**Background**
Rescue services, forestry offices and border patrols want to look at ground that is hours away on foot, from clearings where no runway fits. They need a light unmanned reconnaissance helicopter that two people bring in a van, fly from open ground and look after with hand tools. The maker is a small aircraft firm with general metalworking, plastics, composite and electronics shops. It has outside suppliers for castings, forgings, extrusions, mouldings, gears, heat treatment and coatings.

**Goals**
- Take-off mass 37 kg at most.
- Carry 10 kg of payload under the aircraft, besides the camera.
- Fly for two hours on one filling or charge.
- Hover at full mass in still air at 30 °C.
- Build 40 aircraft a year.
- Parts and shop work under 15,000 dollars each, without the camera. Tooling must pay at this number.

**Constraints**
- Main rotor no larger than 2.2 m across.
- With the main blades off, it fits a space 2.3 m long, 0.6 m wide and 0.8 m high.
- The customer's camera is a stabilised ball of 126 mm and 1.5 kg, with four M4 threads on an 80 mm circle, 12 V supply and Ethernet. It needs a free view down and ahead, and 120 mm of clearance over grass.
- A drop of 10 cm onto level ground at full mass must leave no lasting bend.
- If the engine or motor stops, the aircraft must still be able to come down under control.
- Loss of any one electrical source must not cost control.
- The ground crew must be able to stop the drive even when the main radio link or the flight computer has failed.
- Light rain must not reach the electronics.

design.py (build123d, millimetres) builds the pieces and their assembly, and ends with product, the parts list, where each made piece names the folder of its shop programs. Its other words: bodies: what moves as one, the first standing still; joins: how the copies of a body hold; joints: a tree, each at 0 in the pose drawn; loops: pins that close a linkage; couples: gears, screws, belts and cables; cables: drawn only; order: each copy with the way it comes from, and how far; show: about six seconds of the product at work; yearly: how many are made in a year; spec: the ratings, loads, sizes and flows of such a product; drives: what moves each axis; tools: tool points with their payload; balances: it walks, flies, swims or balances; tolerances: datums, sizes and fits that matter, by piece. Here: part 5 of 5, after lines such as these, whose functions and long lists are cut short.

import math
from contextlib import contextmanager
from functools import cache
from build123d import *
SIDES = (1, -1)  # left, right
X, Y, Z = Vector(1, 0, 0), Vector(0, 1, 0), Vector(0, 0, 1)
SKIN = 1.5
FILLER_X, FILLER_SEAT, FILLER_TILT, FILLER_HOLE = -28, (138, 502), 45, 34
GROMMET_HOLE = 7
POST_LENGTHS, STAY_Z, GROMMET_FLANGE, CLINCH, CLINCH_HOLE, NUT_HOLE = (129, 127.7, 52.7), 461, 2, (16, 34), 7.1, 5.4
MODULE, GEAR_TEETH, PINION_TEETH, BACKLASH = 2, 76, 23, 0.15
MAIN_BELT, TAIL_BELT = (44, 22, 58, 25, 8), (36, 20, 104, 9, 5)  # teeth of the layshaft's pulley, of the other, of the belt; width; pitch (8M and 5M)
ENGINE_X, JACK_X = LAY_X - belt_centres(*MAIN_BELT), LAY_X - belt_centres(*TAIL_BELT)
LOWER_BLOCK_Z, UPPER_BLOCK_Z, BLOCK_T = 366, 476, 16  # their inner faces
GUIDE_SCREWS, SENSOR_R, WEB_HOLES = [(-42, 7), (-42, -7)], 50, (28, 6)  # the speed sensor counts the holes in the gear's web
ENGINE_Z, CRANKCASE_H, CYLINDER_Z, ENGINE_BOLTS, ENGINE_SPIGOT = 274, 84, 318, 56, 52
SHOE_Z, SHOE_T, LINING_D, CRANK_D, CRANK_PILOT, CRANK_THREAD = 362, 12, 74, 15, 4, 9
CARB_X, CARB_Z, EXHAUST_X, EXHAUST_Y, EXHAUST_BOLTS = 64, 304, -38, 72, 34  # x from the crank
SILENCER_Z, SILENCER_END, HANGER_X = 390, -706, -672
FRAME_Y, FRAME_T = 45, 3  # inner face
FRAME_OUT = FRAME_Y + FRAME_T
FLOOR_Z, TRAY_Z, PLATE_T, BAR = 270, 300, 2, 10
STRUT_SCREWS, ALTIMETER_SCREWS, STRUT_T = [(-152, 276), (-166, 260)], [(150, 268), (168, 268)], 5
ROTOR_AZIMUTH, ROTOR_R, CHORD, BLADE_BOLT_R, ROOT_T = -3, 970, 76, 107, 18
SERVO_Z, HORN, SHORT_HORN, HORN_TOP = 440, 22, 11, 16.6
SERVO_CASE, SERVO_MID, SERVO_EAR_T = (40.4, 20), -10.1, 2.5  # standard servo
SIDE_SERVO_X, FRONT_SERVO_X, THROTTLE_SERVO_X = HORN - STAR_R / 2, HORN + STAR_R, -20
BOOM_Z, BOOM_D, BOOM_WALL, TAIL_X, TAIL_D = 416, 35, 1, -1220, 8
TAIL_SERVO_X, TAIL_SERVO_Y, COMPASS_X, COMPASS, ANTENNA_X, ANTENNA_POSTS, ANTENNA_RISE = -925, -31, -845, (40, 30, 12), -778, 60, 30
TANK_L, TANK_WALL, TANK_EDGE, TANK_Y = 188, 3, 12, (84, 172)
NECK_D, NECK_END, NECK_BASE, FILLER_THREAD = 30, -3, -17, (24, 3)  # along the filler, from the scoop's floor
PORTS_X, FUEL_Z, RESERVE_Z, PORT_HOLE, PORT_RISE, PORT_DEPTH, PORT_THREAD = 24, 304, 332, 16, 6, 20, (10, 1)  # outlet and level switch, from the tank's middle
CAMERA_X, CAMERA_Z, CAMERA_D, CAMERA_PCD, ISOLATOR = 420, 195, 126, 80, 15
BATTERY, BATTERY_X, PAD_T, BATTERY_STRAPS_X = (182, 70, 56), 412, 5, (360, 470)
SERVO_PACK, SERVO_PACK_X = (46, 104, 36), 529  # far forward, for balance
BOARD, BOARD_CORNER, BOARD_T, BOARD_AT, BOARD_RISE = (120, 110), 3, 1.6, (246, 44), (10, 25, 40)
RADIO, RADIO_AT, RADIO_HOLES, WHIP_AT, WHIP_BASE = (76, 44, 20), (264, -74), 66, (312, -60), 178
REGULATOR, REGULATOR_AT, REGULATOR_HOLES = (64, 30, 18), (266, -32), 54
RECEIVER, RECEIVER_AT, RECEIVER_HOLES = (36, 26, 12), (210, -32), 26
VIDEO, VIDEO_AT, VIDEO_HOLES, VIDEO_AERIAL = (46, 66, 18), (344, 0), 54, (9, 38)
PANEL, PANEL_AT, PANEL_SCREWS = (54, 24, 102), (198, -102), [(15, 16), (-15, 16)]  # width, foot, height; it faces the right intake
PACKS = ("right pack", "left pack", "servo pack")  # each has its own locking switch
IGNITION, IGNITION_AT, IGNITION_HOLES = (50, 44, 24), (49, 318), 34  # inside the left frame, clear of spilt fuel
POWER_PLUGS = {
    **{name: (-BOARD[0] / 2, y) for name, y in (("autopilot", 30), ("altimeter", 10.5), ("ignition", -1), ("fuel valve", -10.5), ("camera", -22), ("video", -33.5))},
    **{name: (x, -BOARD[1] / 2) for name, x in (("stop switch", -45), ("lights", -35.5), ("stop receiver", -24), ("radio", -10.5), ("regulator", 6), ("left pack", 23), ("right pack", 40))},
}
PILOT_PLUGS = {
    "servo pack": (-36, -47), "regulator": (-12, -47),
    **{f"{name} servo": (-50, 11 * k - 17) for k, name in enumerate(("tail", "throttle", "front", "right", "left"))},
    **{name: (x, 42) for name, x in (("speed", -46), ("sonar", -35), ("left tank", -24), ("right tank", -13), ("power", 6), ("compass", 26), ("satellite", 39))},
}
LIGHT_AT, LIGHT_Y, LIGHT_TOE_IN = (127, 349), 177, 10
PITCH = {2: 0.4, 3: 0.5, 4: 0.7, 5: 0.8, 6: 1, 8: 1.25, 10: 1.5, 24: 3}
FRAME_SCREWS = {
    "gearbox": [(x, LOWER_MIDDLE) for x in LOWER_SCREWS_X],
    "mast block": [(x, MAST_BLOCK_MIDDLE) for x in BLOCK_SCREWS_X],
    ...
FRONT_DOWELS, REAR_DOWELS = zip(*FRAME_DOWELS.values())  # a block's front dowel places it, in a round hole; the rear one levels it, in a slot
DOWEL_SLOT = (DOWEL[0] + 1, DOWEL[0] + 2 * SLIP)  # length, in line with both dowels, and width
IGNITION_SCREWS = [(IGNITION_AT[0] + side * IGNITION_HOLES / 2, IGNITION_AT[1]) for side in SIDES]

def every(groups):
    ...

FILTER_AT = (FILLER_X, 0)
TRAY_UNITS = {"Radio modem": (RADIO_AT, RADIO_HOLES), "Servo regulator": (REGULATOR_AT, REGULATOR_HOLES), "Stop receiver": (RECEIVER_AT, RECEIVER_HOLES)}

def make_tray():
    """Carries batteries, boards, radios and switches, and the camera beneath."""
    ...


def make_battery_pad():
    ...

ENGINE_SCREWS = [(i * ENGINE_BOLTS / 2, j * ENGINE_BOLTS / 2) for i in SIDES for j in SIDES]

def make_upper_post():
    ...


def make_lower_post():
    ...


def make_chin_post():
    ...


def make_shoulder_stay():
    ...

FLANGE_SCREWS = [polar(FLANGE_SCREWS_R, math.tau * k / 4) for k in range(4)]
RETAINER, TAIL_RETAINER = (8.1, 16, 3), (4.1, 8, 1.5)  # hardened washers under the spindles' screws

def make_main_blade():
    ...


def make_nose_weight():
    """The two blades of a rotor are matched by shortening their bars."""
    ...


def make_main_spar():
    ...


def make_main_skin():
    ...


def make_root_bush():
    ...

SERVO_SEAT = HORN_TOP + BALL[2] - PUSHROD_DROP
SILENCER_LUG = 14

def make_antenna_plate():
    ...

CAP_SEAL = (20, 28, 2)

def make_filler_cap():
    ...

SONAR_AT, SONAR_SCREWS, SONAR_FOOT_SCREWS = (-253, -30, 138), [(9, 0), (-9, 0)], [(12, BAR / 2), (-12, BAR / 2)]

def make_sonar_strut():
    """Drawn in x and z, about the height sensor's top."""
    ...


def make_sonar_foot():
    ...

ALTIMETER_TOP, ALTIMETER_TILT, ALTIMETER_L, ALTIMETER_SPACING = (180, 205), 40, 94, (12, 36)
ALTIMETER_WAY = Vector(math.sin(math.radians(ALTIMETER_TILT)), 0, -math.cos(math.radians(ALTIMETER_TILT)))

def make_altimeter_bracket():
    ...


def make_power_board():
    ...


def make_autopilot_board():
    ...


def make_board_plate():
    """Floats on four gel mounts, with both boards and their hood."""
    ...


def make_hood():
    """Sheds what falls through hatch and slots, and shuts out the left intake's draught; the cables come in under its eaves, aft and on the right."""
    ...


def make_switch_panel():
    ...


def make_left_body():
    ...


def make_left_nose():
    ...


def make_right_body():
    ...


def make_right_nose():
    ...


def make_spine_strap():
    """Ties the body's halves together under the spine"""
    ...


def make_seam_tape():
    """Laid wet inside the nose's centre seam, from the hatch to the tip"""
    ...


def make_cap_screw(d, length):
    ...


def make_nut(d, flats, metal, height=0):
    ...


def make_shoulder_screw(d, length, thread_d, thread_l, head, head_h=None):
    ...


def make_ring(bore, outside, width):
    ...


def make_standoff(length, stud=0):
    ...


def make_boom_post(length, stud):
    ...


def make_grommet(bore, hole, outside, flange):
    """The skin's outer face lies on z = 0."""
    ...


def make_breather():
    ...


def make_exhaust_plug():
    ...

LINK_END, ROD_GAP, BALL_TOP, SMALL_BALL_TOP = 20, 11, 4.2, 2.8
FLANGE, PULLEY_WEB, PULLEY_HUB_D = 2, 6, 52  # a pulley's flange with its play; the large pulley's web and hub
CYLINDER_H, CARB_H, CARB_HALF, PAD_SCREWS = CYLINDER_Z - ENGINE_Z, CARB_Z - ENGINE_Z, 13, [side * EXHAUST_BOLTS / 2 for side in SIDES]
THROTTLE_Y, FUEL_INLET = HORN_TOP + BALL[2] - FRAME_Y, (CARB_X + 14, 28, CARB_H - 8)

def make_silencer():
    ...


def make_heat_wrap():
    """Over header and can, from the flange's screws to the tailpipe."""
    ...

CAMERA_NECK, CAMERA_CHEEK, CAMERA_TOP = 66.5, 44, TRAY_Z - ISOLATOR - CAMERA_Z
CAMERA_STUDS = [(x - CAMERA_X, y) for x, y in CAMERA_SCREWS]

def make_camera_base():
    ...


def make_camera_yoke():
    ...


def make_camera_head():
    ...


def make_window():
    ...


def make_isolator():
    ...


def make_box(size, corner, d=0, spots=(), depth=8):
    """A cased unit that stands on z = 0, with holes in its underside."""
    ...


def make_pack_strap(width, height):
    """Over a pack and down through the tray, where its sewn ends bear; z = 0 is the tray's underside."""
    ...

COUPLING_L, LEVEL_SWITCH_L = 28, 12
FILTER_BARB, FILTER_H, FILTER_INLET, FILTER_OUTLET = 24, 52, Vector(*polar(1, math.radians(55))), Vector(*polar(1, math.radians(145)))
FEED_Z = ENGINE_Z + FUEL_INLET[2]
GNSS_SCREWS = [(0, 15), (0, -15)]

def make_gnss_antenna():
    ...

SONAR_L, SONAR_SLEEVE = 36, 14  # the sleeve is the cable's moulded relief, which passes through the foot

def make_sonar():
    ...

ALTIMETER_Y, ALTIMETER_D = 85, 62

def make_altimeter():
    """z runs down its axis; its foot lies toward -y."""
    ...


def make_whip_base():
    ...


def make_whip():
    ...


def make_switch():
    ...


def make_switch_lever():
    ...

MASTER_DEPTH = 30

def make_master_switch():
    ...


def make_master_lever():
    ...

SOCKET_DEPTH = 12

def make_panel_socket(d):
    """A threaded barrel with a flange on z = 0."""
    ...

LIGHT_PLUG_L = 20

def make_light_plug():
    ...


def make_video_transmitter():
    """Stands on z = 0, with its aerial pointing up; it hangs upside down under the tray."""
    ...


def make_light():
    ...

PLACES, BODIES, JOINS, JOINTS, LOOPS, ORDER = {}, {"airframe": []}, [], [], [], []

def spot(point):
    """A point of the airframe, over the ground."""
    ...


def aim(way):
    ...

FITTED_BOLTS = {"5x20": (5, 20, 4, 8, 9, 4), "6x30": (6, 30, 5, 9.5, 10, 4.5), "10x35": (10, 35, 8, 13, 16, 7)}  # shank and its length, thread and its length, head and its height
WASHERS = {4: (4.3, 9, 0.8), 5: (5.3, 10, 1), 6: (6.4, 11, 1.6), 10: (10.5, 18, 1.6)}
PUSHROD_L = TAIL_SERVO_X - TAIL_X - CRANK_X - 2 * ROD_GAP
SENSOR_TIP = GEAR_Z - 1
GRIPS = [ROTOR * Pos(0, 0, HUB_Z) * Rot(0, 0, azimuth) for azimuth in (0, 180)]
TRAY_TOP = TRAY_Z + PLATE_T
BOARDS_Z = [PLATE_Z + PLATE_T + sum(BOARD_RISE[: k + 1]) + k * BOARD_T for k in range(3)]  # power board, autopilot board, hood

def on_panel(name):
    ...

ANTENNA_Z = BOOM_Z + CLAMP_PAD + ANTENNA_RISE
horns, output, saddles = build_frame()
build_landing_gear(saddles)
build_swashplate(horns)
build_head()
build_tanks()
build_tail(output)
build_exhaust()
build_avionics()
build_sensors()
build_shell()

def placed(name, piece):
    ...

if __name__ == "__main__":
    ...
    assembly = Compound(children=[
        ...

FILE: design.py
        *placed("Long clinch standoff", make_ring(4, CLINCH_HOLE, CLINCH[1])),  # Long clinch standoff
        *placed("Silencer", make_silencer()),  # Silencer
        *placed("Heat wrap", make_heat_wrap()),  # Heat wrap
        *placed("Cap screw M5x12", make_cap_screw(5, 12)),  # Cap screw M5x12
        *placed("Shoulder screw M4x4", make_shoulder_screw(5, 2.5, 4, 4, 9)),  # Shoulder screw M4x4
        *placed("Exhaust plug", make_exhaust_plug()),  # Exhaust plug
        *placed("Tray", make_tray()),  # Tray
        *placed("Switch panel", make_switch_panel()),  # Switch panel
        *placed("Master switch", make_master_switch()),  # Master switch
        *placed("Master lever", make_master_lever()),  # Master lever
        *placed("Master nut", make_nut(12, 14, 3)),  # Master nut
        *placed("Light socket", make_panel_socket(8)),  # Light socket
        *placed("Light plug", make_light_plug()),  # Light plug
        *placed("Charge socket", make_panel_socket(16)),  # Charge socket
        *placed("Socket nut", make_nut(16, 19, 3)),  # Socket nut
        *placed("Gel mount", make_isolator()),  # Gel mount
        *placed("Board plate", make_board_plate()),  # Board plate
        *placed("Board standoff", make_standoff(BOARD_RISE[0])),  # Board standoff
        *placed("Radio modem", make_box(RADIO, 2, 3, [(side * RADIO_HOLES / 2, 0) for side in SIDES])),  # Radio modem
        *placed("Servo regulator", make_box(REGULATOR, 2, 3, [(side * REGULATOR_HOLES / 2, 0) for side in SIDES])),  # Servo regulator
        *placed("Stop receiver", make_box(RECEIVER, 2, 3, [(side * RECEIVER_HOLES / 2, 0) for side in SIDES])),  # Stop receiver
        *placed("Video transmitter", make_video_transmitter()),  # Video transmitter
        *placed("Stop switch", make_switch()),  # Stop switch
        *placed("Switch lever", make_switch_lever()),  # Switch lever
        *placed("Switch nut", make_nut(6, 10, 3)),  # Switch nut
        *placed("Power board", make_power_board()),  # Power board
        *placed("Stacking standoff", make_standoff(BOARD_RISE[1], 6)),  # Stacking standoff
        *placed("Autopilot board", make_autopilot_board()),  # Autopilot board
        *placed("Hood standoff", make_standoff(BOARD_RISE[2], 6)),  # Hood standoff
        *placed("Hood", make_hood()),  # Hood
        *placed("Camera base", make_camera_base()),  # Camera base
        *placed("Camera yoke", make_camera_yoke()),  # Camera yoke
        *placed("Camera head", make_camera_head()),  # Camera head
        *placed("Camera window", make_window()),  # Camera window
        *placed("Isolator", make_isolator()),  # Isolator
        *placed("Whip base", make_whip_base()),  # Whip base
        *placed("Whip", make_whip()),  # Whip
        *placed("Thin nut M6", make_nut(6, 10, 3)),  # Thin nut M6
        *placed("Battery pad", make_battery_pad()),  # Battery pad
        *placed("Battery", make_box(BATTERY, 3)),  # Battery

        *placed("Battery strap", make_pack_strap(2 * BATTERY[1], PLATE_T + PAD_T + BATTERY[2])),  # Battery strap
        *placed("Servo battery", make_box(SERVO_PACK, 3)),  # Servo battery
        *placed("Servo battery strap", make_pack_strap(SERVO_PACK[1], PLATE_T + SERVO_PACK[2])),  # Servo battery strap
        *placed("Sonar foot", make_sonar_foot()),  # Sonar foot
        *placed("Sonar", make_sonar()),  # Sonar
        *placed("Sonar strut", make_sonar_strut()),  # Sonar strut
        *placed("Altimeter bracket", make_altimeter_bracket()),  # Altimeter bracket
        *placed("Altimeter", make_altimeter()),  # Altimeter
        *placed("Antenna post", make_boom_post(ANTENNA_RISE, 8)),  # Antenna post
        *placed("Antenna plate", make_antenna_plate()),  # Antenna plate
        *placed("Satellite antenna", make_gnss_antenna()),  # Satellite antenna
        *placed("Compass", make_box(COMPASS, 2, 4.5, [(0, 0)], COMPASS[2])),  # Compass
        *placed("Upper post", make_upper_post()),  # Upper post
        *placed("Lower post", make_lower_post()),  # Lower post
        *placed("Shoulder stay", make_shoulder_stay()),  # Shoulder stay
        *placed("Chin post", make_chin_post()),  # Chin post
        *placed("Left body", make_left_body()),  # Left body
        *placed("Grommet", make_grommet(5, GROMMET_HOLE, 9.6, GROMMET_FLANGE)),  # Grommet
        *placed("Grommet sleeve", make_ring(4.2, 5.2, SKIN + 2 * GROMMET_FLANGE)),  # Grommet sleeve
        *placed("Washer M4", make_ring(*WASHERS[4])),  # Washer M4
        *placed("Spine strap", make_spine_strap()),  # Spine strap
        *placed("Filler grommet", make_grommet(30, FILLER_HOLE, 39, 1)),  # Filler grommet
        *placed("Filler cap", make_filler_cap()),  # Filler cap
        *placed("Cap seal", make_ring(*CAP_SEAL)),  # Cap seal
        *placed("Breather", make_breather()),  # Breather
        *placed("Right body", make_right_body()),  # Right body
        *placed("Left nose", make_left_nose()),  # Left nose
        *placed("Right nose", make_right_nose()),  # Right nose
        *placed("Seam tape", make_seam_tape()),  # Seam tape
        *placed("Position light", make_light()),  # Position light
        *placed("Main blade", make_main_blade()),  # Main blade
        *placed("Nose weight", make_nose_weight()),  # Nose weight
        *placed("Main spar", make_main_spar()),  # Main spar
        *placed("Main skin", make_main_skin()),  # Main skin
        *placed("Root bush", make_root_bush()),  # Root bush
        *placed("Fitted bolt 10x35", make_shoulder_screw(*FITTED_BOLTS["10x35"])),  # Fitted bolt 10x35
        *placed("Washer M10", make_ring(*WASHERS[10])),  # Washer M10
        *placed("Lock nut M8", make_nut(8, 13, 6.8, 9.2)),  # Lock nut M8
    ])


# ================================================================ The product
def thread(d, start, length, way=Z, male=False, pitch=None):
    return {"male": male, "d": d, "pitch": pitch or PITCH[d], "from": list(Vector(start)), "to": list(Vector(start) + way * length)}


def tapped(d, spots, length, z=0, way=Z):
    return [thread(d, (x, y, z), length, way) for x, y in spots]


ALUMINIUM, STRONG, SHEET, SHAFT, CASE_STEEL = "aluminium 6061-T6", "aluminium 7075-T6", "aluminium 5052-H32", "hardened shaft steel", "case-hardening steel 16MnCr5"
BLACK, ANODISED, WHITE, STEEL = "#1b1c1f paint", "black anodised", "#e9e7e2 paint", "bright steel"
MADE = [  # material, finish, pieces
    ("PC V0", WHITE, ["Left body", "Right body"]),
    ("ABS", WHITE, ["Left nose", "Right nose"]),
    ("foam", "#ece6d2 plastic", ["Main blade", "Tail blade"]),  # the blades' cores: rigid PMI foam of 75 kg/m3
    ("brass C360", "brass", ["Nose weight"]),
    (ALUMINIUM, BLACK, ["Skid"]),  # bent soft, then aged
    (STRONG, BLACK, ["Hoop"]),
    (ALUMINIUM, "#d8d5cc paint", ["Tail guard"]),
    (ALUMINIUM, ANODISED, [
        "Side frame", "Cross bar", "Payload bar", "Floor", "Tray", "Bearing block", "Mast block", "Steady", "Engine plate", "Hoop saddle", "Hoop cap", "Boom", "Boom saddle", "Boom cap", "Boom clamp", "Servo clamp", "Guard socket",
        "Antenna plate", "Altimeter bracket", "Sonar strut", "Sonar foot", "Crank bracket", "Bellcrank", "Pitch ring", "Pitch yoke", "Driver arm", "Swash star",
        "Fan steady", "Tensioner bar", "Pulley flange", "Board plate", "Spine strap", "Gear lid",
    ]),  # laser-cut edges are brushed to a radius of 0.3 mm before anodising; holes for clinch nuts and standoffs are drilled after the brushing, to keep their edges sharp
    (ALUMINIUM, "aluminium", ["Upper post", "Lower post", "Chin post", "Mitre case", "Mitre cover", "Mitre spacer", "Fan spacer", "Guard plug", "Mast collar", "Engine pillar", "Cylinder shroud"]),
    (STRONG, ANODISED, ["Hub", "Grip", "Pitch arm", "Tail grip"]),
    (STRONG, "aluminium", ["Gear hub", "Swash ring", "Starter hexagon", "Tail shaft", "Foot plug"]),  # the tail shaft's tube is sold centreless-ground to h7
    ("stainless steel 304", STEEL, ["Silencer hanger"]),
    ("stainless steel 303", STEEL, ["Driver swivel", "Root bush", "Tail root bush"]),
    (SHEET, ANODISED, ["Swash guide", "Shoulder stay", "Switch panel"]),
    (SHAFT, STEEL, ["Mast", "Spindle", "Stub shaft", "Jackshaft", "Output shaft", "Tail hub"]),  # the stock is sold ground to h6
    (CASE_STEEL, STEEL, ["Layshaft", "Fan shaft", "Pinion"]),
    ("alloy steel 42CrMo4", "blackened steel", ["Clutch shoe", "Clutch bell", "Main gear"]),
    ("phosphor bronze", "bronze", ["Pitch sleeve"]),
    ("acetal (POM)", "white plastic", ["Guide bush"]),
    ("acetal (POM)", "#e2b23a plastic", ["Filler cap"]),
    ("PA12", "#2a2a2c plastic", ["Fan", "Duct", "Gear pan", "Hood"]),
    ("HDPE", "#d9d4c0 plastic", ["Tank", "Filler neck", "Tank boss"]),
    ("foam", "black rubber", ["Battery pad"]),
    ("FR4", "green plastic", ["Power board", "Autopilot board"]),
]
PIECES = {name: {"folder": name.lower().replace(" ", "_"), "material": material, "finish": finish} for material, finish, names in MADE for name in names}
PIECES["Bearing block"]["threads"] = [thread(8, (-SENSOR_R, 0, 0), BLOCK_T, pitch=1)]
PIECES["Filler cap"]["threads"] = [thread(FILLER_THREAD[0], (0, 0, NECK_END - 12), 9, male=True, pitch=FILLER_THREAD[1])]
PIECES["Filler neck"]["threads"] = [thread(FILLER_THREAD[0], (0, 0, NECK_END), NECK_END - NECK_BASE + TANK_WALL, -Z, pitch=FILLER_THREAD[1])]
PIECES["Tank boss"]["threads"] = [thread(PORT_THREAD[0], (0, 0, PORT_RISE), PORT_DEPTH, -Z, pitch=PORT_THREAD[1])]

STANDARDS = {"Cap screw": "ISO4762", "Button screw": "ISO7380", "Lock nut": "ISO10511", "Rod": "ROD", "Dowel": "ISO2338"}
for name in PLACES:
    kind, _, size = name.rpartition(" ")
    if kind in STANDARDS:
        PIECES[name] = {"bought": f"{STANDARDS[kind]} {size}"}
    elif kind == "Spring pin":
        PIECES[name] = {"bought": f"slotted spring pin ISO 8752 {size.replace('x', ' x ')}", "material": "spring steel", "finish": "blackened steel"}


def buy(name, sold_as, material=None, finish=None, grams=None, threads=None, **more):
    words = dict(bought=sold_as, material=material, finish=finish, grams=grams, threads=threads, **more)
    PIECES[name] = {word: value for word, value in words.items() if value}


for ring in ("inner", "outer"):
    for size in ("6004", "6001", "6901", "698", "6800"):
        buy(f"Bearing {size} {ring} ring", f"BEARING {size}")
    buy(f"Bearing MR126 {ring} ring", "ball bearing MR126, 6 x 12 x 4, shielded", "bearing steel", STEEL)
    buy(f"Swash bearing {ring} ring", "thin section bearing 40 x 52 x 7, radial, 3.4 kN", "bearing steel", STEEL, 16)
for part in ("race", "cage"):
    buy(f"Grip thrust {part}", "needle roller thrust bearing NTA-815 with washers, 12.7 x 23.8 x 7.5, 19 kN static", "bearing steel", STEEL)  # the blade pulls with 6 kN
    buy(f"Tail grip thrust {part}", "thrust ball bearing F6-12M, 6 x 12 x 4.5, 2.2 kN static", "bearing steel", STEEL)
for part in ("Swivel race", "Swivel ball"):
    buy(part, "spherical plain bearing GE20, PTFE-lined, bore to slide on a 20 mm shaft", "bearing steel", STEEL)
for part in ("Needle cup", "Needles"):
    buy(part, "needle roller bearing in a drawn cup, 14 x 20 x 12, greased", "bearing steel", STEEL)
buy("Freewheel", "drawn cup roller clutch HFL2530, 25 x 32 x 30, 66 N m", "bearing steel", STEEL, 48)  # it carries 15.6 N m, and 54 when the clutch slips
buy("Thin nut M8", "ISO4035 M8x1")
buy("Thin nut M6", "ISO4035 M6")
buy("Clinch nut", "CLINCH M4")
buy("Keeper washer", "large washer ISO7093 M3, 9 x 0.8", "steel", "zinc steel")
buy("Snap ring", "shaft circlip without lugs SW 40, groove 38.5 x 1.6", "spring steel", "blackened steel", flexible=True)
buy("Guide pin", "ISO2338 4x36")
buy("Clinch standoff", f"STANDOFF M4x{CLINCH[0]}")
buy("Long clinch standoff", f"STANDOFF M4x{CLINCH[1]}")
buy("Stop switch", "miniature toggle switch, on-off, 3 A, M6 x 0.75 bush", "PA6", "#2450a0 plastic", 4, [thread(6, (0, 0, -PLATE_T), 7, Z, True, 0.75)])
buy("Switch lever", "miniature toggle switch, on-off, 3 A, M6 x 0.75 bush", "brass", "chrome")
buy("Switch nut", "ISO4035 M6x0.75")
MASTER = "single-pole toggle switch with locking lever, on-off, 25 A 28 V, M12 x 1 bush"
buy("Master switch", MASTER, "PA6", "black plastic", 30, [thread(12, (0, 0, -PLATE_T), 11, Z, True, 1)])
buy("Master lever", MASTER, "brass", "chrome")
buy("Master nut", "panel nut M12 x 1", "brass", "chrome", threads=[thread(12, (0, 0, 0), 3, pitch=1)])
buy("Socket nut", "panel nut M16 x 1", "brass", "chrome", threads=[thread(16, (0, 0, 0), 3, pitch=1)])
buy("Charge socket", "four-pole panel socket M16 x 1, 7 A, with shrouded contacts", "brass", "chrome", 14, [thread(16, (0, 0, 0), SOCKET_DEPTH, -Z, True, 1)])
buy("Light socket", "keyed panel connector M8 x 1, three poles", "brass", "chrome", 6, [thread(8, (0, 0, 0), SOCKET_DEPTH, -Z, True, 1), thread(8, (0, 0, 2), 6, Z, True, 1)])
buy("Light plug", "keyed cable connector M8 x 1, three poles", "PA6", "black plastic", 5, [thread(8, (0, 0, 0), 6, pitch=1)])
for size, (d, length, thread_d, thread_l, *_) in FITTED_BOLTS.items():
    buy(f"Fitted bolt {size}", f"shoulder screw {d} x {length}, M{thread_d} x {thread_l}", "alloy steel 12.9", "blackened steel", threads=[thread(thread_d, (0, 0, 0), thread_l, -Z, True)])
for d in (4, 5):
    buy(f"Washer M{d}", f"ISO7089 M{d}")
for d in (6, 10):
    buy(f"Washer M{d}", f"small washer ISO 7092 size {d}, 300 HV", "steel", "zinc steel")
for name, size in (("Grip retainer", RETAINER), ("Tail grip retainer", TAIL_RETAINER)):
    buy(name, "hardened washer {} x {} x {}".format(*size), "alloy steel", "blackened steel")
for kind, finish, cloth, spar_grams, skin_grams in (("Main", WHITE, 200, 306, 96), ("Tail", BLACK, 160, 9.8, 5.3)):
    buy(f"{kind} spar", "unidirectional E-glass roving tape, laid in epoxy resin", "glass fibre in epoxy", finish, spar_grams)
    buy(f"{kind} skin", f"E-glass cloth {cloth} g/m2, two plies, laid in epoxy resin", "glass cloth in epoxy", finish, skin_grams)
buy("Seam tape", "glass tape 25 mm, laid in epoxy", "glass cloth", "#d9d4c0 plastic", 9, flexible=True)
buy("Key", "parallel key DIN6885 A 5 x 5 x 10", "steel C45", STEEL)
buy("Thrust washer", "thrust washer AS2542, 25 x 42 x 1, hardened", "steel", STEEL)
buy("Shim 12", "shim ring 12 x 16 x 1", "steel", STEEL)
buy("Shim 6", "shim ring 6 x 8 x 0.5", "steel", STEEL)
buy("Shoulder screw M4x5", "shoulder screw 5 x 6, M4 x 5", "alloy steel 12.9", STEEL, threads=[thread(4, (0, 0, 0), 5, -Z, True)])
buy("Shoulder screw M4x4", "shoulder screw 5 x 2.5, M4 x 4", "stainless steel", STEEL, threads=[thread(4, (0, 0, 0), 4, -Z, True)])
buy("Shoulder screw M3x3", "shoulder screw 4 x 4, M3 x 3", "alloy steel 12.9", STEEL, threads=[thread(3, (0, 0, 0), 3, -Z, True)])
buy("Shoulder screw M2x5", "shoulder screw 3 x 3.2, M2 x 5", "alloy steel 12.9", STEEL, threads=[thread(2, (0, 0, 0), 5, -Z, True)])
buy("Board standoff", "hexagon standoff M3 x 10, female-female", "brass", "brass", threads=[thread(3, (0, 0, 0), BOARD_RISE[0])])
for name, length in zip(("Stacking standoff", "Hood standoff"), BOARD_RISE[1:]):
    buy(name, f"male-female hexagon standoff M3 x {length} + 6", "aluminium", "aluminium", threads=[thread(3, (0, 0, 0), 6, -Z, True), thread(3, (0, 0, length), 6, -Z)])
buy("Antenna post", "male-female hexagon standoff M4 x 30 + 8", "aluminium", "aluminium", threads=[thread(4, (0, 0, 0), 8, -Z, True), thread(4, (0, 0, ANTENNA_RISE), 8, -Z)])
buy("Tube plug", "domed tube end plug for tube dia. 18 x 2", "polyethylene", "black plastic")
buy("Grommet", "rubber grommet for a 7 mm hole, 7 x 5, 1.5 mm panel", "silicone", "black rubber")
buy("Grommet sleeve", "spacer tube 4.2 x 5.2, 5.5 long", "brass", "brass")  # the shell's screws clamp through it
buy("Cap seal", "flat sealing washer 20 x 28 x 2", "rubber FKM", "black rubber")
buy("Breather", "push-in tank breather valve for a 12 mm hole, shuts against liquid", "rubber FKM", "black rubber")
buy("Exhaust plug", "blanking plug for a 12 mm pipe", "silicone", "#d0202a rubber")
buy("Heat wrap", "aerogel exhaust lagging in aluminised glass cloth, 4 thick, 0.03 W/m K, for 650 C, tied with locking wire", "glass cloth", "aluminium", 55, flexible=True)
buy("Filler grommet", "rubber grommet for a 34 mm hole, 34 x 30, 1.5 mm panel", "rubber NBR", "black rubber")
buy("Damper", "rubber bush 12 x 20 x 10, 90 Shore A", "rubber NBR", "black rubber")
buy("Bearing holder", "rubber bearing holder for a 33 mm bore and a 19 mm bearing", "rubber NBR", "black rubber")
buy("Isolator", "rubber buffer mount 15 x 15 M4, stud 10 mm and tapped hole", "rubber CR", "black rubber", 7.6, [thread(4, (0, 0, 0), 10, -Z, True), thread(4, (0, 0, ISOLATOR), 4.5, -Z)])
buy("Gel mount", "silicone gel mount 15 x 15 M4, stud 10 mm and tapped hole, 0.6 N/mm", "silicone", "#5d8fb5 rubber", 6, PIECES["Isolator"]["threads"])  # four carry 0.4 kg at 12 Hz, half the rotor's rate
buy("Clutch lining", "moulded clutch lining ring 74 x 76 x 14", "phenolic friction material", "#6b4a2b plastic", 6)
for name, (*pulleys, teeth, width, pitch), cords in (("Main belt", MAIN_BELT, "high-torque, carbon cords"), ("Tail belt", TAIL_BELT, "glass cords")):
    buy(name, f"timing belt round-tooth {pitch} mm, {cords}, {width} wide, endless, {teeth * pitch} long, {teeth} teeth", "rubber CR", "black rubber", flexible=True)
    for count in pulleys:
        buy(f"Pulley {count}", f"timing pulley {pitch}M, {count} teeth, {width} mm belt, finish-machined", "aluminium", "aluminium")
PIECES["Pulley 44"]["threads"] = tapped(3, FLANGE_SCREWS, PULLEY_WEB, MAIN_BELT[3] / 2 + 0.5, -Z)
buy("Mitre gear", "mitre gear module 1, 20 teeth, bore 8, hardened", "steel", STEEL)
BALL_LINK, SMALL_LINK = "ball link M3 with 8 mm ball", "ball link 23 long with 5 mm ball, M2"
buy("Link eye", BALL_LINK, "PA6-GF30", "black plastic", threads=[thread(3, (LINK_END, 0, 0), LINK_END - ROD_GAP + 1.5, -X)])
buy("Link ball", BALL_LINK, "steel", STEEL)
buy("Tail link", SMALL_LINK, "PA6-GF30", "black plastic")
buy("Tail link ball", SMALL_LINK, "steel", STEEL)
buy("Ball stud", "ball stud 5 mm, M3", "steel", STEEL, threads=[thread(3, (0, 0, 0), 4.5, -Z, True)])
buy("Pushrod", "carbon pushrod 5 mm with M3 ends", "carbon fibre", "black plastic", 9, [thread(3, (0, 0, z), 10, -Z, True) for z in (0, 10 - PUSHROD_L)])
SERVO, ENGINE, CAMERA, WHIP = "hobby servo standard 65 g, digital, 270 deg, 3.2 N m, 7.4 V", "air-cooled flat twin two-stroke petrol motor 100 cc, 7.4 kW at 9000 rpm", "stabilised camera ball 126 mm with pan and tilt servo motors, Ethernet video, 12 V 15 W", "whip antenna 433 MHz, M6 stud"
buy("Servo", SERVO, "aluminium", "black plastic", 62)
buy("Servo output", SERVO, "steel", STEEL, 1.5)
buy("Servo horn", SERVO, "aluminium", "aluminium", 2, tapped(3, [(HORN, 0), (SHORT_HORN, 0)], 3, HORN_TOP, -Z))
buy("Engine", ENGINE, "aluminium", "#55575a paint", 2600, tapped(6, ENGINE_SCREWS, 11) + [thread(5, (EXHAUST_X, side * EXHAUST_Y + y, CYLINDER_H), 11, X) for side in SIDES for y in PAD_SCREWS])
buy("Crankshaft", ENGINE, "steel", STEEL, 130, [thread(10, (0, 0, SHOE_T + CRANK_PILOT - 0.5), CRANK_THREAD + 0.5, Z, True)])
buy("Throttle lever", ENGINE, "steel", STEEL, 8, tapped(3, [(HORN, 0)], 3, 0, -Z))
buy("Silencer", "canister silencer with header for a 50 cc cylinder", "stainless steel", "#77787a paint", 330, tapped(4, [(HANGER_X - ENGINE_X - EXHAUST_X, side * SILENCER_LUG) for side in SIDES], 4.5, SILENCER_Z - CYLINDER_Z - 2))
buy("Ignition unit", "capacitor discharge ignition for a twin, 12 V 1 A", "aluminium", "aluminium", 170, tapped(4, [(side * IGNITION_HOLES / 2, 0) for side in SIDES], 9))
buy("Fuel filter", "petrol filter with two inlets and a solenoid valve, shut without current, 12 V 3 W, 4 mm hose", "aluminium", "aluminium", 75, tapped(4, [(0, 0)], 9))
PORT_FITTING = [thread(PORT_THREAD[0], (0, 0, 0), PORT_DEPTH, -Z, True, PORT_THREAD[1])]
buy("Fuel coupling", "quick coupling for petrol, both halves self-sealing, M10 x 1 with FKM seal, hose 4 mm", "brass", "chrome", 24, PORT_FITTING)
buy("Level switch", "optical level switch for petrol, M10 x 1 with FKM seal, 5 V", "polysulfone", "#b98a3a plastic", 6, PORT_FITTING)
buy("Pick-up", "felt clunk 8.5 mm on 4 mm petrol hose", "rubber FKM", "black rubber", 9, flexible=True)
buy("Hall sensor", "Hall gear-tooth speed sensor M8 x 1, 5 V", "brass", "zinc steel", 12, [thread(8, (0, 0, 0), 26, -Z, True, 1)])
buy("Camera base", CAMERA, "aluminium", "#3a3b3d paint", 350, tapped(4, CAMERA_STUDS, 11, CAMERA_TOP, -Z))
buy("Camera yoke", CAMERA, "aluminium", "#b9b6b0 paint", 400)
buy("Camera head", CAMERA, "aluminium", "#b9b6b0 paint", 730)
buy("Camera window", CAMERA, "glass", "#101820 plastic", 12)
buy("Battery", "lithium polymer pack 6S 22.2 V 12 Ah, with protection and thermistor", "lithium polymer", "#24262b plastic", 1550)
buy("Servo battery", "lithium polymer pack 2S 7.4 V 8 Ah, with protection, 30 A fuse and thermistor", "lithium polymer", "#b3271e plastic", 360)
for name in ("Tank strap", "Battery strap", "Servo battery strap"):
    buy(name, f"hook-and-loop {name.lower()}, 20 mm webbing", "nylon webbing", "black fabric", flexible=True)
buy("Radio modem", "radio modem 433 MHz, 12 V 5 W", "aluminium", "#30343a paint", 110, tapped(3, [(side * RADIO_HOLES / 2, 0) for side in SIDES], 8))
buy("Stop receiver", "radio stop receiver 868 MHz with built-in aerial and relay contact, 12 V 1 W", "ABS", "#c0281e plastic", 20, tapped(3, [(side * RECEIVER_HOLES / 2, 0) for side in SIDES], 8))
buy("Servo regulator", "switching servo regulator, 22.2 V to 8.4 V, 25 A peak", "aluminium", "#30343a paint", 60, tapped(3, [(side * REGULATOR_HOLES / 2, 0) for side in SIDES], 8))
buy("Video transmitter", "digital video transmitter 2.4 GHz with aerial, Ethernet in, 12 Mbit/s, 12 V 7 W", "aluminium", "#30343a paint", 85, tapped(3, [(0, side * VIDEO_HOLES / 2) for side in SIDES], 8))
buy("Whip base", WHIP, "brass", "black plastic", 25, [thread(6, (0, 0, 0), 8, -Z, True)])
buy("Whip", WHIP, "steel", "white plastic", 2)
buy("Satellite antenna", "GNSS receiver with antenna, 50 mm, 5 V", "ASA", "black plastic", 45, tapped(3, GNSS_SCREWS, 5))
buy("Compass", "three-axis magnetometer in a case, 5 V", "ABS", "#6a6656 plastic", 18)
buy("Sonar", "ultrasonic range sensor 26 mm, 5 V", "PVC", "#2f7fd0 plastic", 20, tapped(3, SONAR_SCREWS, 5))
buy("Altimeter", "radar altimeter 24 GHz, 12 V 3 W", "aluminium", "#4c4630 paint", 300, [thread(4, (0, FRAME_OUT + STRUT_T - ALTIMETER_Y, s), 9, Y) for s in ALTIMETER_SPACING])
buy("Position light", "LED position light in a soft lens, 12 V 1 W", "TPU", "#e6d67a plastic", 4)


def cable(d, finish, *corners):
    """Straight runs between corners of the airframe, bent at four diameters where there is room."""
    corners = [Vector(c) for c in corners]
    runs = [b - a for a, b in zip(corners, corners[1:])]
    points = [(corners[0], runs[0])]
    for k, (before, after) in enumerate(zip(runs, runs[1:])):
        room = min(before.length * (0.9 if k == 0 else 0.48), after.length * (0.9 if k == len(runs) - 2 else 0.48))
        cut = min(room, 4 * d * max(math.tan(math.radians(before.get_angle(after)) / 2), 0.5))
        points += [(corners[k + 1] - before.normalized() * cut, before), (corners[k + 1] + after.normalized() * cut, after)]
    points.append((corners[-1], runs[-1]))
    return {"d": d, "finish": finish, "through": [["airframe", spot(point), aim(way.normalized())] for point, way in points]}


def to_power(name, lead=14):
    """The last two corners of a cable that enters a plug on the power board's edge."""
    x, y = POWER_PLUGS[name]
    mouth = Vector(BOARD_AT[0] + x, BOARD_AT[1] + y, BOARDS_Z[0] + BOARD_T + 2.5)
    return mouth - (Y if y == -BOARD[1] / 2 else X) * lead, mouth


def to_pilot(name, rise=24):
    """The last three of one that comes in under the hood's nearer eave, to an upright plug on the autopilot board."""
    x, y = PILOT_PLUGS[name]
    foot = Vector(BOARD_AT[0] + x, BOARD_AT[1] + y, BOARDS_Z[1] + BOARD_T)
    outside = Vector(foot.X, -44, foot.Z) if y < -BOARD[1] / 3 else Vector(152, foot.Y, foot.Z)
    return outside + Z * rise, foot + Z * rise, foot


def behind_panel(name, depth, lead=16, x=0, z=0):
    """The first two corners of one that leaves the back of a switch or socket."""
    terminal = on_panel(name).position + Vector(x, depth, z)
    return terminal, terminal + Y * lead


def master_pole(k, fed, lead):
    """The same for a pack's own switch: the pack feeds its upper terminal."""
    return behind_panel(PACKS[k], MASTER_DEPTH, lead, z=9 if fed else -9)


def along_boom(lane):
    """From the cone's end forward, inside the right frame; lanes lie side by side."""
    y = -3 * lane
    return (-722, y - 20, 429), (-696, y - 24, 412), (-450, y - 24, 412), (-420, y - 33, 422), (-310, y - 33, 422), (-250, y - 36, 455), (146, y - 36, 455)


RED, DARK, HOSE = "#b3271e rubber", "black rubber", "#d9c23a rubber"
LEAD_X, LEAD_Z, PLUG_Y, PACK_END = -SERVO_MID, 22.7, 121, BATTERY_X - BATTERY[0] / 2  # where a servo's lead leaves; spark plug caps; the packs' rear faces
SIDE_LEAD, RIGHT_LEAD, OUTLET = FRAME_OUT - LEAD_Z, -FRAME_Y - LEAD_Z, Vector(*FILTER_AT, FEED_Z) + FILTER_OUTLET * FILTER_BARB
POWER_Z, PACK_TOP, SPARK_X = to_power("radio")[1].Z, TRAY_TOP + PAD_T + BATTERY[2], IGNITION_AT[0] - IGNITION[0] / 2
LIGHT_PLUG, PORT_FACE = (on_panel("lights") * Pos(0, 0, 2 + LIGHT_PLUG_L)).position, TANK_Y[0] - PORT_RISE


def on_top(name, size, x=0, y=0):
    """A point of the lid of a unit on the tray."""
    return Vector(*TRAY_UNITS[name][0], TRAY_TOP + size[2]) + Vector(x, y)


def into_lid(name, size, plug):
    """From a plug on the power board's right edge, over and down into that unit."""
    mouth = to_power(plug)[1]
    end = Vector(mouth.X, TRAY_UNITS[name][0][1], TRAY_TOP + size[2])
    return mouth, Vector(end.X, end.Y, mouth.Z), end


# Supply rails
# Each pack passes its own locking switch, and the three together cut every drive; the charge socket hangs on the packs' side of them.
# Every diode named here is a transistor of 2 milliohms with its controller.
# 22.2 V, 5 A in flight and 11 A at most: two 6S packs, each through a diode. Either alone lasts the two hours. Three fuses on the power board feed:
#   12 V flight, 2.1 A: ignition with fuel valve (1.3 A), radio (0.4 A), altimeter (0.3 A) and stop receiver (0.1 A), each by its own fuse and cable;
#   12 V payload, 2.1 A, from a second converter: camera ball (1.3 A, with its own drivers and encoders), video transmitter (0.6 A) and lights (0.2 A), likewise;
#   8.4 V, 21 A with all five servos stalled: the servo regulator, through a diode to the servo rail of the autopilot board.
# The 2S pack stands by on that rail through a second diode. Each servo has its own fuse, 10 A socket, driver and potentiometer. The autopilot measures packs, regulator and 2S pack.
# 5 V, 0.4 A and 3.3 V, 0.1 A: regulators on the autopilot board, for the processor and, behind a fuse, for speed sensor, level switches, sonar, compass and satellite receiver.
# The engine runs only while three contacts in series are closed: the stop switch, the stop receiver's, which has its own radio, and a relay that the processor's pulses hold in.
# Cables are tied to frames and boom every 100 mm, and hoses have spring clips; neither is drawn
CABLES = [
    cable(4, RED, (PACK_END, -52, master_pole(0, True, 20)[0].Z), *master_pole(0, True, 20)[::-1]),
    cable(4, RED, (PACK_END + 12, 20, PACK_TOP), (PACK_END + 12, 20, 381), (PACK_END + 12, -46, 381), (280, -46, 353), *master_pole(1, True, 26)[::-1]),
    cable(5, RED, (SERVO_PACK_X - 17, 0, TRAY_TOP + SERVO_PACK[2]), (SERVO_PACK_X - 17, 0, 368), (480, 0, 370), (400, 0, 370), (345, -58, 370), (260, -58, 362), (215, -40, 358), *master_pole(2, True, 32)[::-1]),
    cable(4, RED, *master_pole(0, False, 18), *to_power("right pack", 43)),
    cable(4, RED, *master_pole(1, False, 24), *to_power("left pack", 37)),
    cable(5, RED, *master_pole(2, False, 28), (168, -44, 366), *to_pilot("servo pack", 27)),
    cable(3, RED, *behind_panel("charge", SOCKET_DEPTH, 30), (PANEL_AT[0], -60, 351), (PANEL_AT[0], PANEL_AT[1] + MASTER_DEPTH, 351)),  # its wires part here, for the upper terminals of all three packs' switches
    cable(3, RED, *into_lid("Servo regulator", REGULATOR, "regulator")),
    cable(5, RED, on_top("Servo regulator", REGULATOR, 27, -6), on_top("Servo regulator", REGULATOR, 27, -6) + Z * 32, (262, -60, 378), *to_pilot("regulator", 27)),
    cable(4, DARK, *to_power("autopilot", 34)[::-1], *to_pilot("power", 28)),
    cable(2.5, RED, *behind_panel("stop", 18.1, 48), *to_power("stop switch", 22)),
    cable(2.5, RED, *into_lid("Stop receiver", RECEIVER, "stop receiver")),
    cable(2.5, RED, (SPARK_X + IGNITION[0], 33, 318), (150, 33, 318), *to_power("ignition", 18)),
    cable(2, RED, (*FILTER_AT, FLOOR_Z + FILTER_H), (*FILTER_AT, 336), (146, 8, 336), *to_power("fuel valve", 20)),
    cable(2, DARK, *behind_panel("lights", SOCKET_DEPTH, 56), *to_power("lights", 22)),
    cable(2, DARK, (LIGHT_AT[0], LIGHT_Y, LIGHT_AT[1]), (LIGHT_AT[0], 162, LIGHT_AT[1]), (108, 164, 430), (108, 128, 490), (108, 50, 522), (108, -50, 522), (108, -128, 490), (108, -164, 430), (150, -152, 380), LIGHT_PLUG - Y * 12, LIGHT_PLUG),  # clipped inside the nose
    cable(2, DARK, (LIGHT_AT[0], -LIGHT_Y, LIGHT_AT[1]), (LIGHT_AT[0], -156, LIGHT_AT[1]), LIGHT_PLUG - Y * 12, LIGHT_PLUG),
    cable(3, DARK, *to_power("radio", 14)[::-1], (to_power("radio")[1].X, -42, 340), (to_power("radio")[1].X, RADIO_AT[1], 340), (to_power("radio")[1].X, RADIO_AT[1], TRAY_TOP + RADIO[2])),
    cable(2.5, DARK, (292, WHIP_AT[1], TRAY_TOP + RADIO[2]), (292, WHIP_AT[1], 338), (*WHIP_AT, 338), (*WHIP_AT, TRAY_Z + 8)),
    cable(4, DARK, (CAMERA_X - 44, 0, 274), (146, 0, 274), (146, 22, POWER_Z), *to_power("camera", 24)[1:]),
    cable(4, DARK, (CAMERA_X - 41.7, 14, 267), (VIDEO_AT[0], 14, 267), (VIDEO_AT[0], 14, TRAY_Z - VIDEO[2])),  # Ethernet
    cable(2.5, DARK, (VIDEO_AT[0] - VIDEO[0] / 2, -10, 286), (156, -10, 286), *to_power("video", 30)),
    cable(3, DARK, (ALTIMETER_TOP[0], ALTIMETER_Y, ALTIMETER_TOP[1]), Vector(ALTIMETER_TOP[0], ALTIMETER_Y, ALTIMETER_TOP[1]) - ALTIMETER_WAY * 20, (160, 68, 244), (160, 64, 290), *to_power("altimeter", 26)),
    *[cable(2.5, DARK, (SIDE_SERVO_X - LEAD_X, side * SIDE_LEAD, SERVO_Z), (-36, side * SIDE_LEAD, SERVO_Z), (-36, side * 33, 463), (146, side * 33, 463), *to_pilot(name)) for side, name in zip(SIDES, ("left servo", "right servo"))],
    cable(2.5, DARK, (FRONT_SERVO_X - LEAD_X, RIGHT_LEAD, SERVO_Z), (52, RIGHT_LEAD, SERVO_Z), (52, RIGHT_LEAD, 420), (146, RIGHT_LEAD, 420), *to_pilot("front servo")),
    cable(2.5, DARK, (THROTTLE_SERVO_X - LEAD_X, RIGHT_LEAD, CARB_Z), (-40, RIGHT_LEAD, CARB_Z), (-40, RIGHT_LEAD, 342), (146, RIGHT_LEAD, 342), *to_pilot("throttle servo")),
    cable(2.5, DARK, (TAIL_SERVO_X + LEAD_X, TAIL_SERVO_Y, BOOM_Z + SERVO_SEAT + LEAD_Z), (-895, TAIL_SERVO_Y, BOOM_Z + SERVO_SEAT + LEAD_Z), (-875, -22, 433), (-760, -23, 433), *along_boom(1), *to_pilot("tail servo")),
    cable(2.5, DARK, (COMPASS_X + COMPASS[0] / 2, -34, 428), (-770, -30, 428), *along_boom(2), *to_pilot("compass", 31)),
    cable(2.5, DARK, (ANTENNA_X + 12, 0, ANTENNA_Z + PLATE_T), (ANTENNA_X + 12, 0, 455), (-752, -17, 436), *along_boom(0), *to_pilot("satellite", 33)),
    cable(2.5, DARK, (-SENSOR_R, 0, SENSOR_TIP - 26), (-SENSOR_R, 0, 332), (0, 13, 332), (146, 13, 332), *to_pilot("speed", 15)),
    cable(2.5, DARK, Vector(SONAR_AT) + Z * SONAR_SLEEVE, (*SONAR_AT[:2], 168), (-170, -38, 222), (-140, -38, 254), (78, -38, 254), (78, -38, 340), (146, -10, 350), *to_pilot("sonar", 18)),
    *[cable(2, DARK, (FILLER_X + side * PORTS_X, side * (PORT_FACE - LEVEL_SWITCH_L), RESERVE_Z), (FILLER_X + side * PORTS_X, side * 56, RESERVE_Z), (146, side * 56, RESERVE_Z), *to_pilot(name, 22 - side)) for side, name in zip(SIDES, ("left tank", "right tank"))],
    cable(5, DARK, (SPARK_X, 36, 322), (-64, 36, 322), (-104, 64, 316), (-138, 68, 316), (-142, PLUG_Y, CYLINDER_Z), (ENGINE_X + 8, PLUG_Y, CYLINDER_Z)),
    cable(5, DARK, (SPARK_X, 27, 313), (-72, 27, 313), (-74, -64, 312), (-138, -68, 312), (-142, -PLUG_Y, CYLINDER_Z), (ENGINE_X + 8, -PLUG_Y, CYLINDER_Z)),
    cable(2.5, DARK, (SPARK_X, 28, 336), (ENGINE_X + 31.3, 28, 336)),  # the ignition's pick-up
    *[cable(6.5, HOSE, (FILLER_X + side * PORTS_X, side * (PORT_FACE - COUPLING_L), FUEL_Z), Vector(*FILTER_AT, FUEL_Z) + FILTER_INLET * side * PORTS_X / FILTER_INLET.X, Vector(*FILTER_AT, FUEL_Z) + FILTER_INLET * side * FILTER_BARB) for side in SIDES],
    cable(6.5, HOSE, OUTLET, OUTLET + FILTER_OUTLET * 25, (-96, FUEL_INLET[1], FEED_Z), Vector(ENGINE_X, 0, ENGINE_Z) + FUEL_INLET),
]

ENGINE_RPM, ENGINE_TORQUE, SERVO_SPEED = 9000, 7.8, 460

REDUCTION = GEAR_TEETH / PINION_TEETH * MAIN_BELT[0] / MAIN_BELT[1]
ROTOR_SHARE = 0.83  # of the engine's torque; fan, belts, gears and tail rotor take the rest
SERVOS = ("front servo", "throttle servo", "left servo", "right servo", "tail servo")


def swash(front, left, right):
    return {"front servo": front, "left servo": left, "right servo": right}


product = {
    "name": "Unmanned reconnaissance helicopter",
    "yearly": 40,
    "pieces": PIECES,
    "bodies": BODIES,
    "joins": JOINS,
    "joints": JOINTS,
    "loops": LOOPS,
    "couples": [
        {"follows": "layshaft", "drive": "main rotor", "ratio": GEAR_TEETH / PINION_TEETH, "between": ["Pinion-1", "Main gear-1"]},
        {"follows": "freewheel", "drive": "layshaft", "ratio": 1, "between": ["Freewheel-1", "Layshaft-1"], "friction": True},
        {"follows": "bell", "drive": "freewheel", "between": ["Pulley 22-1", "Pulley 44-1"], "belt": "Main belt-1"},
        {"follows": "crank", "drive": "bell", "ratio": 1, "between": ["Clutch shoe-1", "Clutch lining-1"], "friction": True},
        {"follows": "jackshaft", "drive": "layshaft", "between": ["Pulley 20-1", "Pulley 36-1"], "belt": "Tail belt-1"},
        {"follows": "tail shaft", "drive": "jackshaft", "ratio": 1, "between": ["Mitre gear-1", "Mitre gear-2"]},
        {"follows": "tail rotor", "drive": "tail shaft", "ratio": 1, "between": ["Mitre gear-4", "Mitre gear-3"]},
    ],
    "drives": [
        {"joint": "main rotor", "by": ["Engine-1", "Crankshaft-1"], "rated": 38, "peak": round(ENGINE_TORQUE * REDUCTION * ROTOR_SHARE), "speed": round(6 * ENGINE_RPM / REDUCTION)},
        *[{"joint": name, "by": [f"Servo-{k}", f"Servo output-{k}"], "rated": 1.1, "peak": 3.2, "speed": SERVO_SPEED} for k, name in enumerate(SERVOS, 1)],
        {"joint": "camera pan", "by": ["Camera base-1", "Camera yoke-1"], "rated": 0.3, "peak": 0.6, "speed": 60},
        {"joint": "camera tilt", "by": ["Camera yoke-1", "Camera head-1"], "rated": 0.2, "peak": 0.4, "speed": 60},
    ],
    "tools": [{"on": "Payload bar-2", "at": spot((0, 0, 200)), "payload_kg": 10}],  # hangs from both bars, under the mast
    "balances": True,
    "cables": CABLES,
    "order": ORDER,
    "tolerances": {
        "Side frame": {"features": [
            *[{"at": [x - DOWEL_SLOT[0] / 2, z, FRAME_T / 2], "size": "JS9"} for x, z in REAR_DOWELS],  # the width of the dowels' slots
            *[{"at": [x, z, FRAME_T / 2], "size": "H13"} for x, z in every(FRAME_SCREWS) + IGNITION_SCREWS],  # clearance holes, as the laser leaves them
        ]},
    },
    "show": [
        {"move": {"main rotor": 180, **swash(0, 0, 0), "tail servo": 0, "throttle servo": 30, "camera pan": -180}, "seconds": 1.2},
        {"move": {"main rotor": 540, **swash(18, 18, 18), "tail servo": 19, "camera tilt": -50}, "seconds": 1.6, "steady": True},
        {"move": {"main rotor": 900, **swash(0, 18, 18), "tail servo": -12, "camera pan": -240}, "seconds": 1.6, "steady": True},
        {"move": {"main rotor": 1080, **swash(0, 0, 0), "tail servo": 0, "throttle servo": 0, "camera pan": -360, "camera tilt": 0}, "seconds": 1.6},
    ],
    "spec": {
        "grams": 23400,  # an estimate: 21.9 kg dry, and the camera
        "volts": 22.2,
        "run_hours": 2,
        "loads": [
            {"joint": "main rotor", "newton_metres": round(ENGINE_TORQUE * REDUCTION)},
            {"on": "Hub-1", "newtons": 370, "way": aim(Z)},  # the take-off weight
            *[{"on": f"Main spar-{k}", "newtons": 7000, "way": aim(Plane(grip).x_dir), "at": spot((grip * Pos(ROTOR_R / 2, 0)).position)} for k, grip in enumerate(GRIPS, 1)],
        ],
    },
}
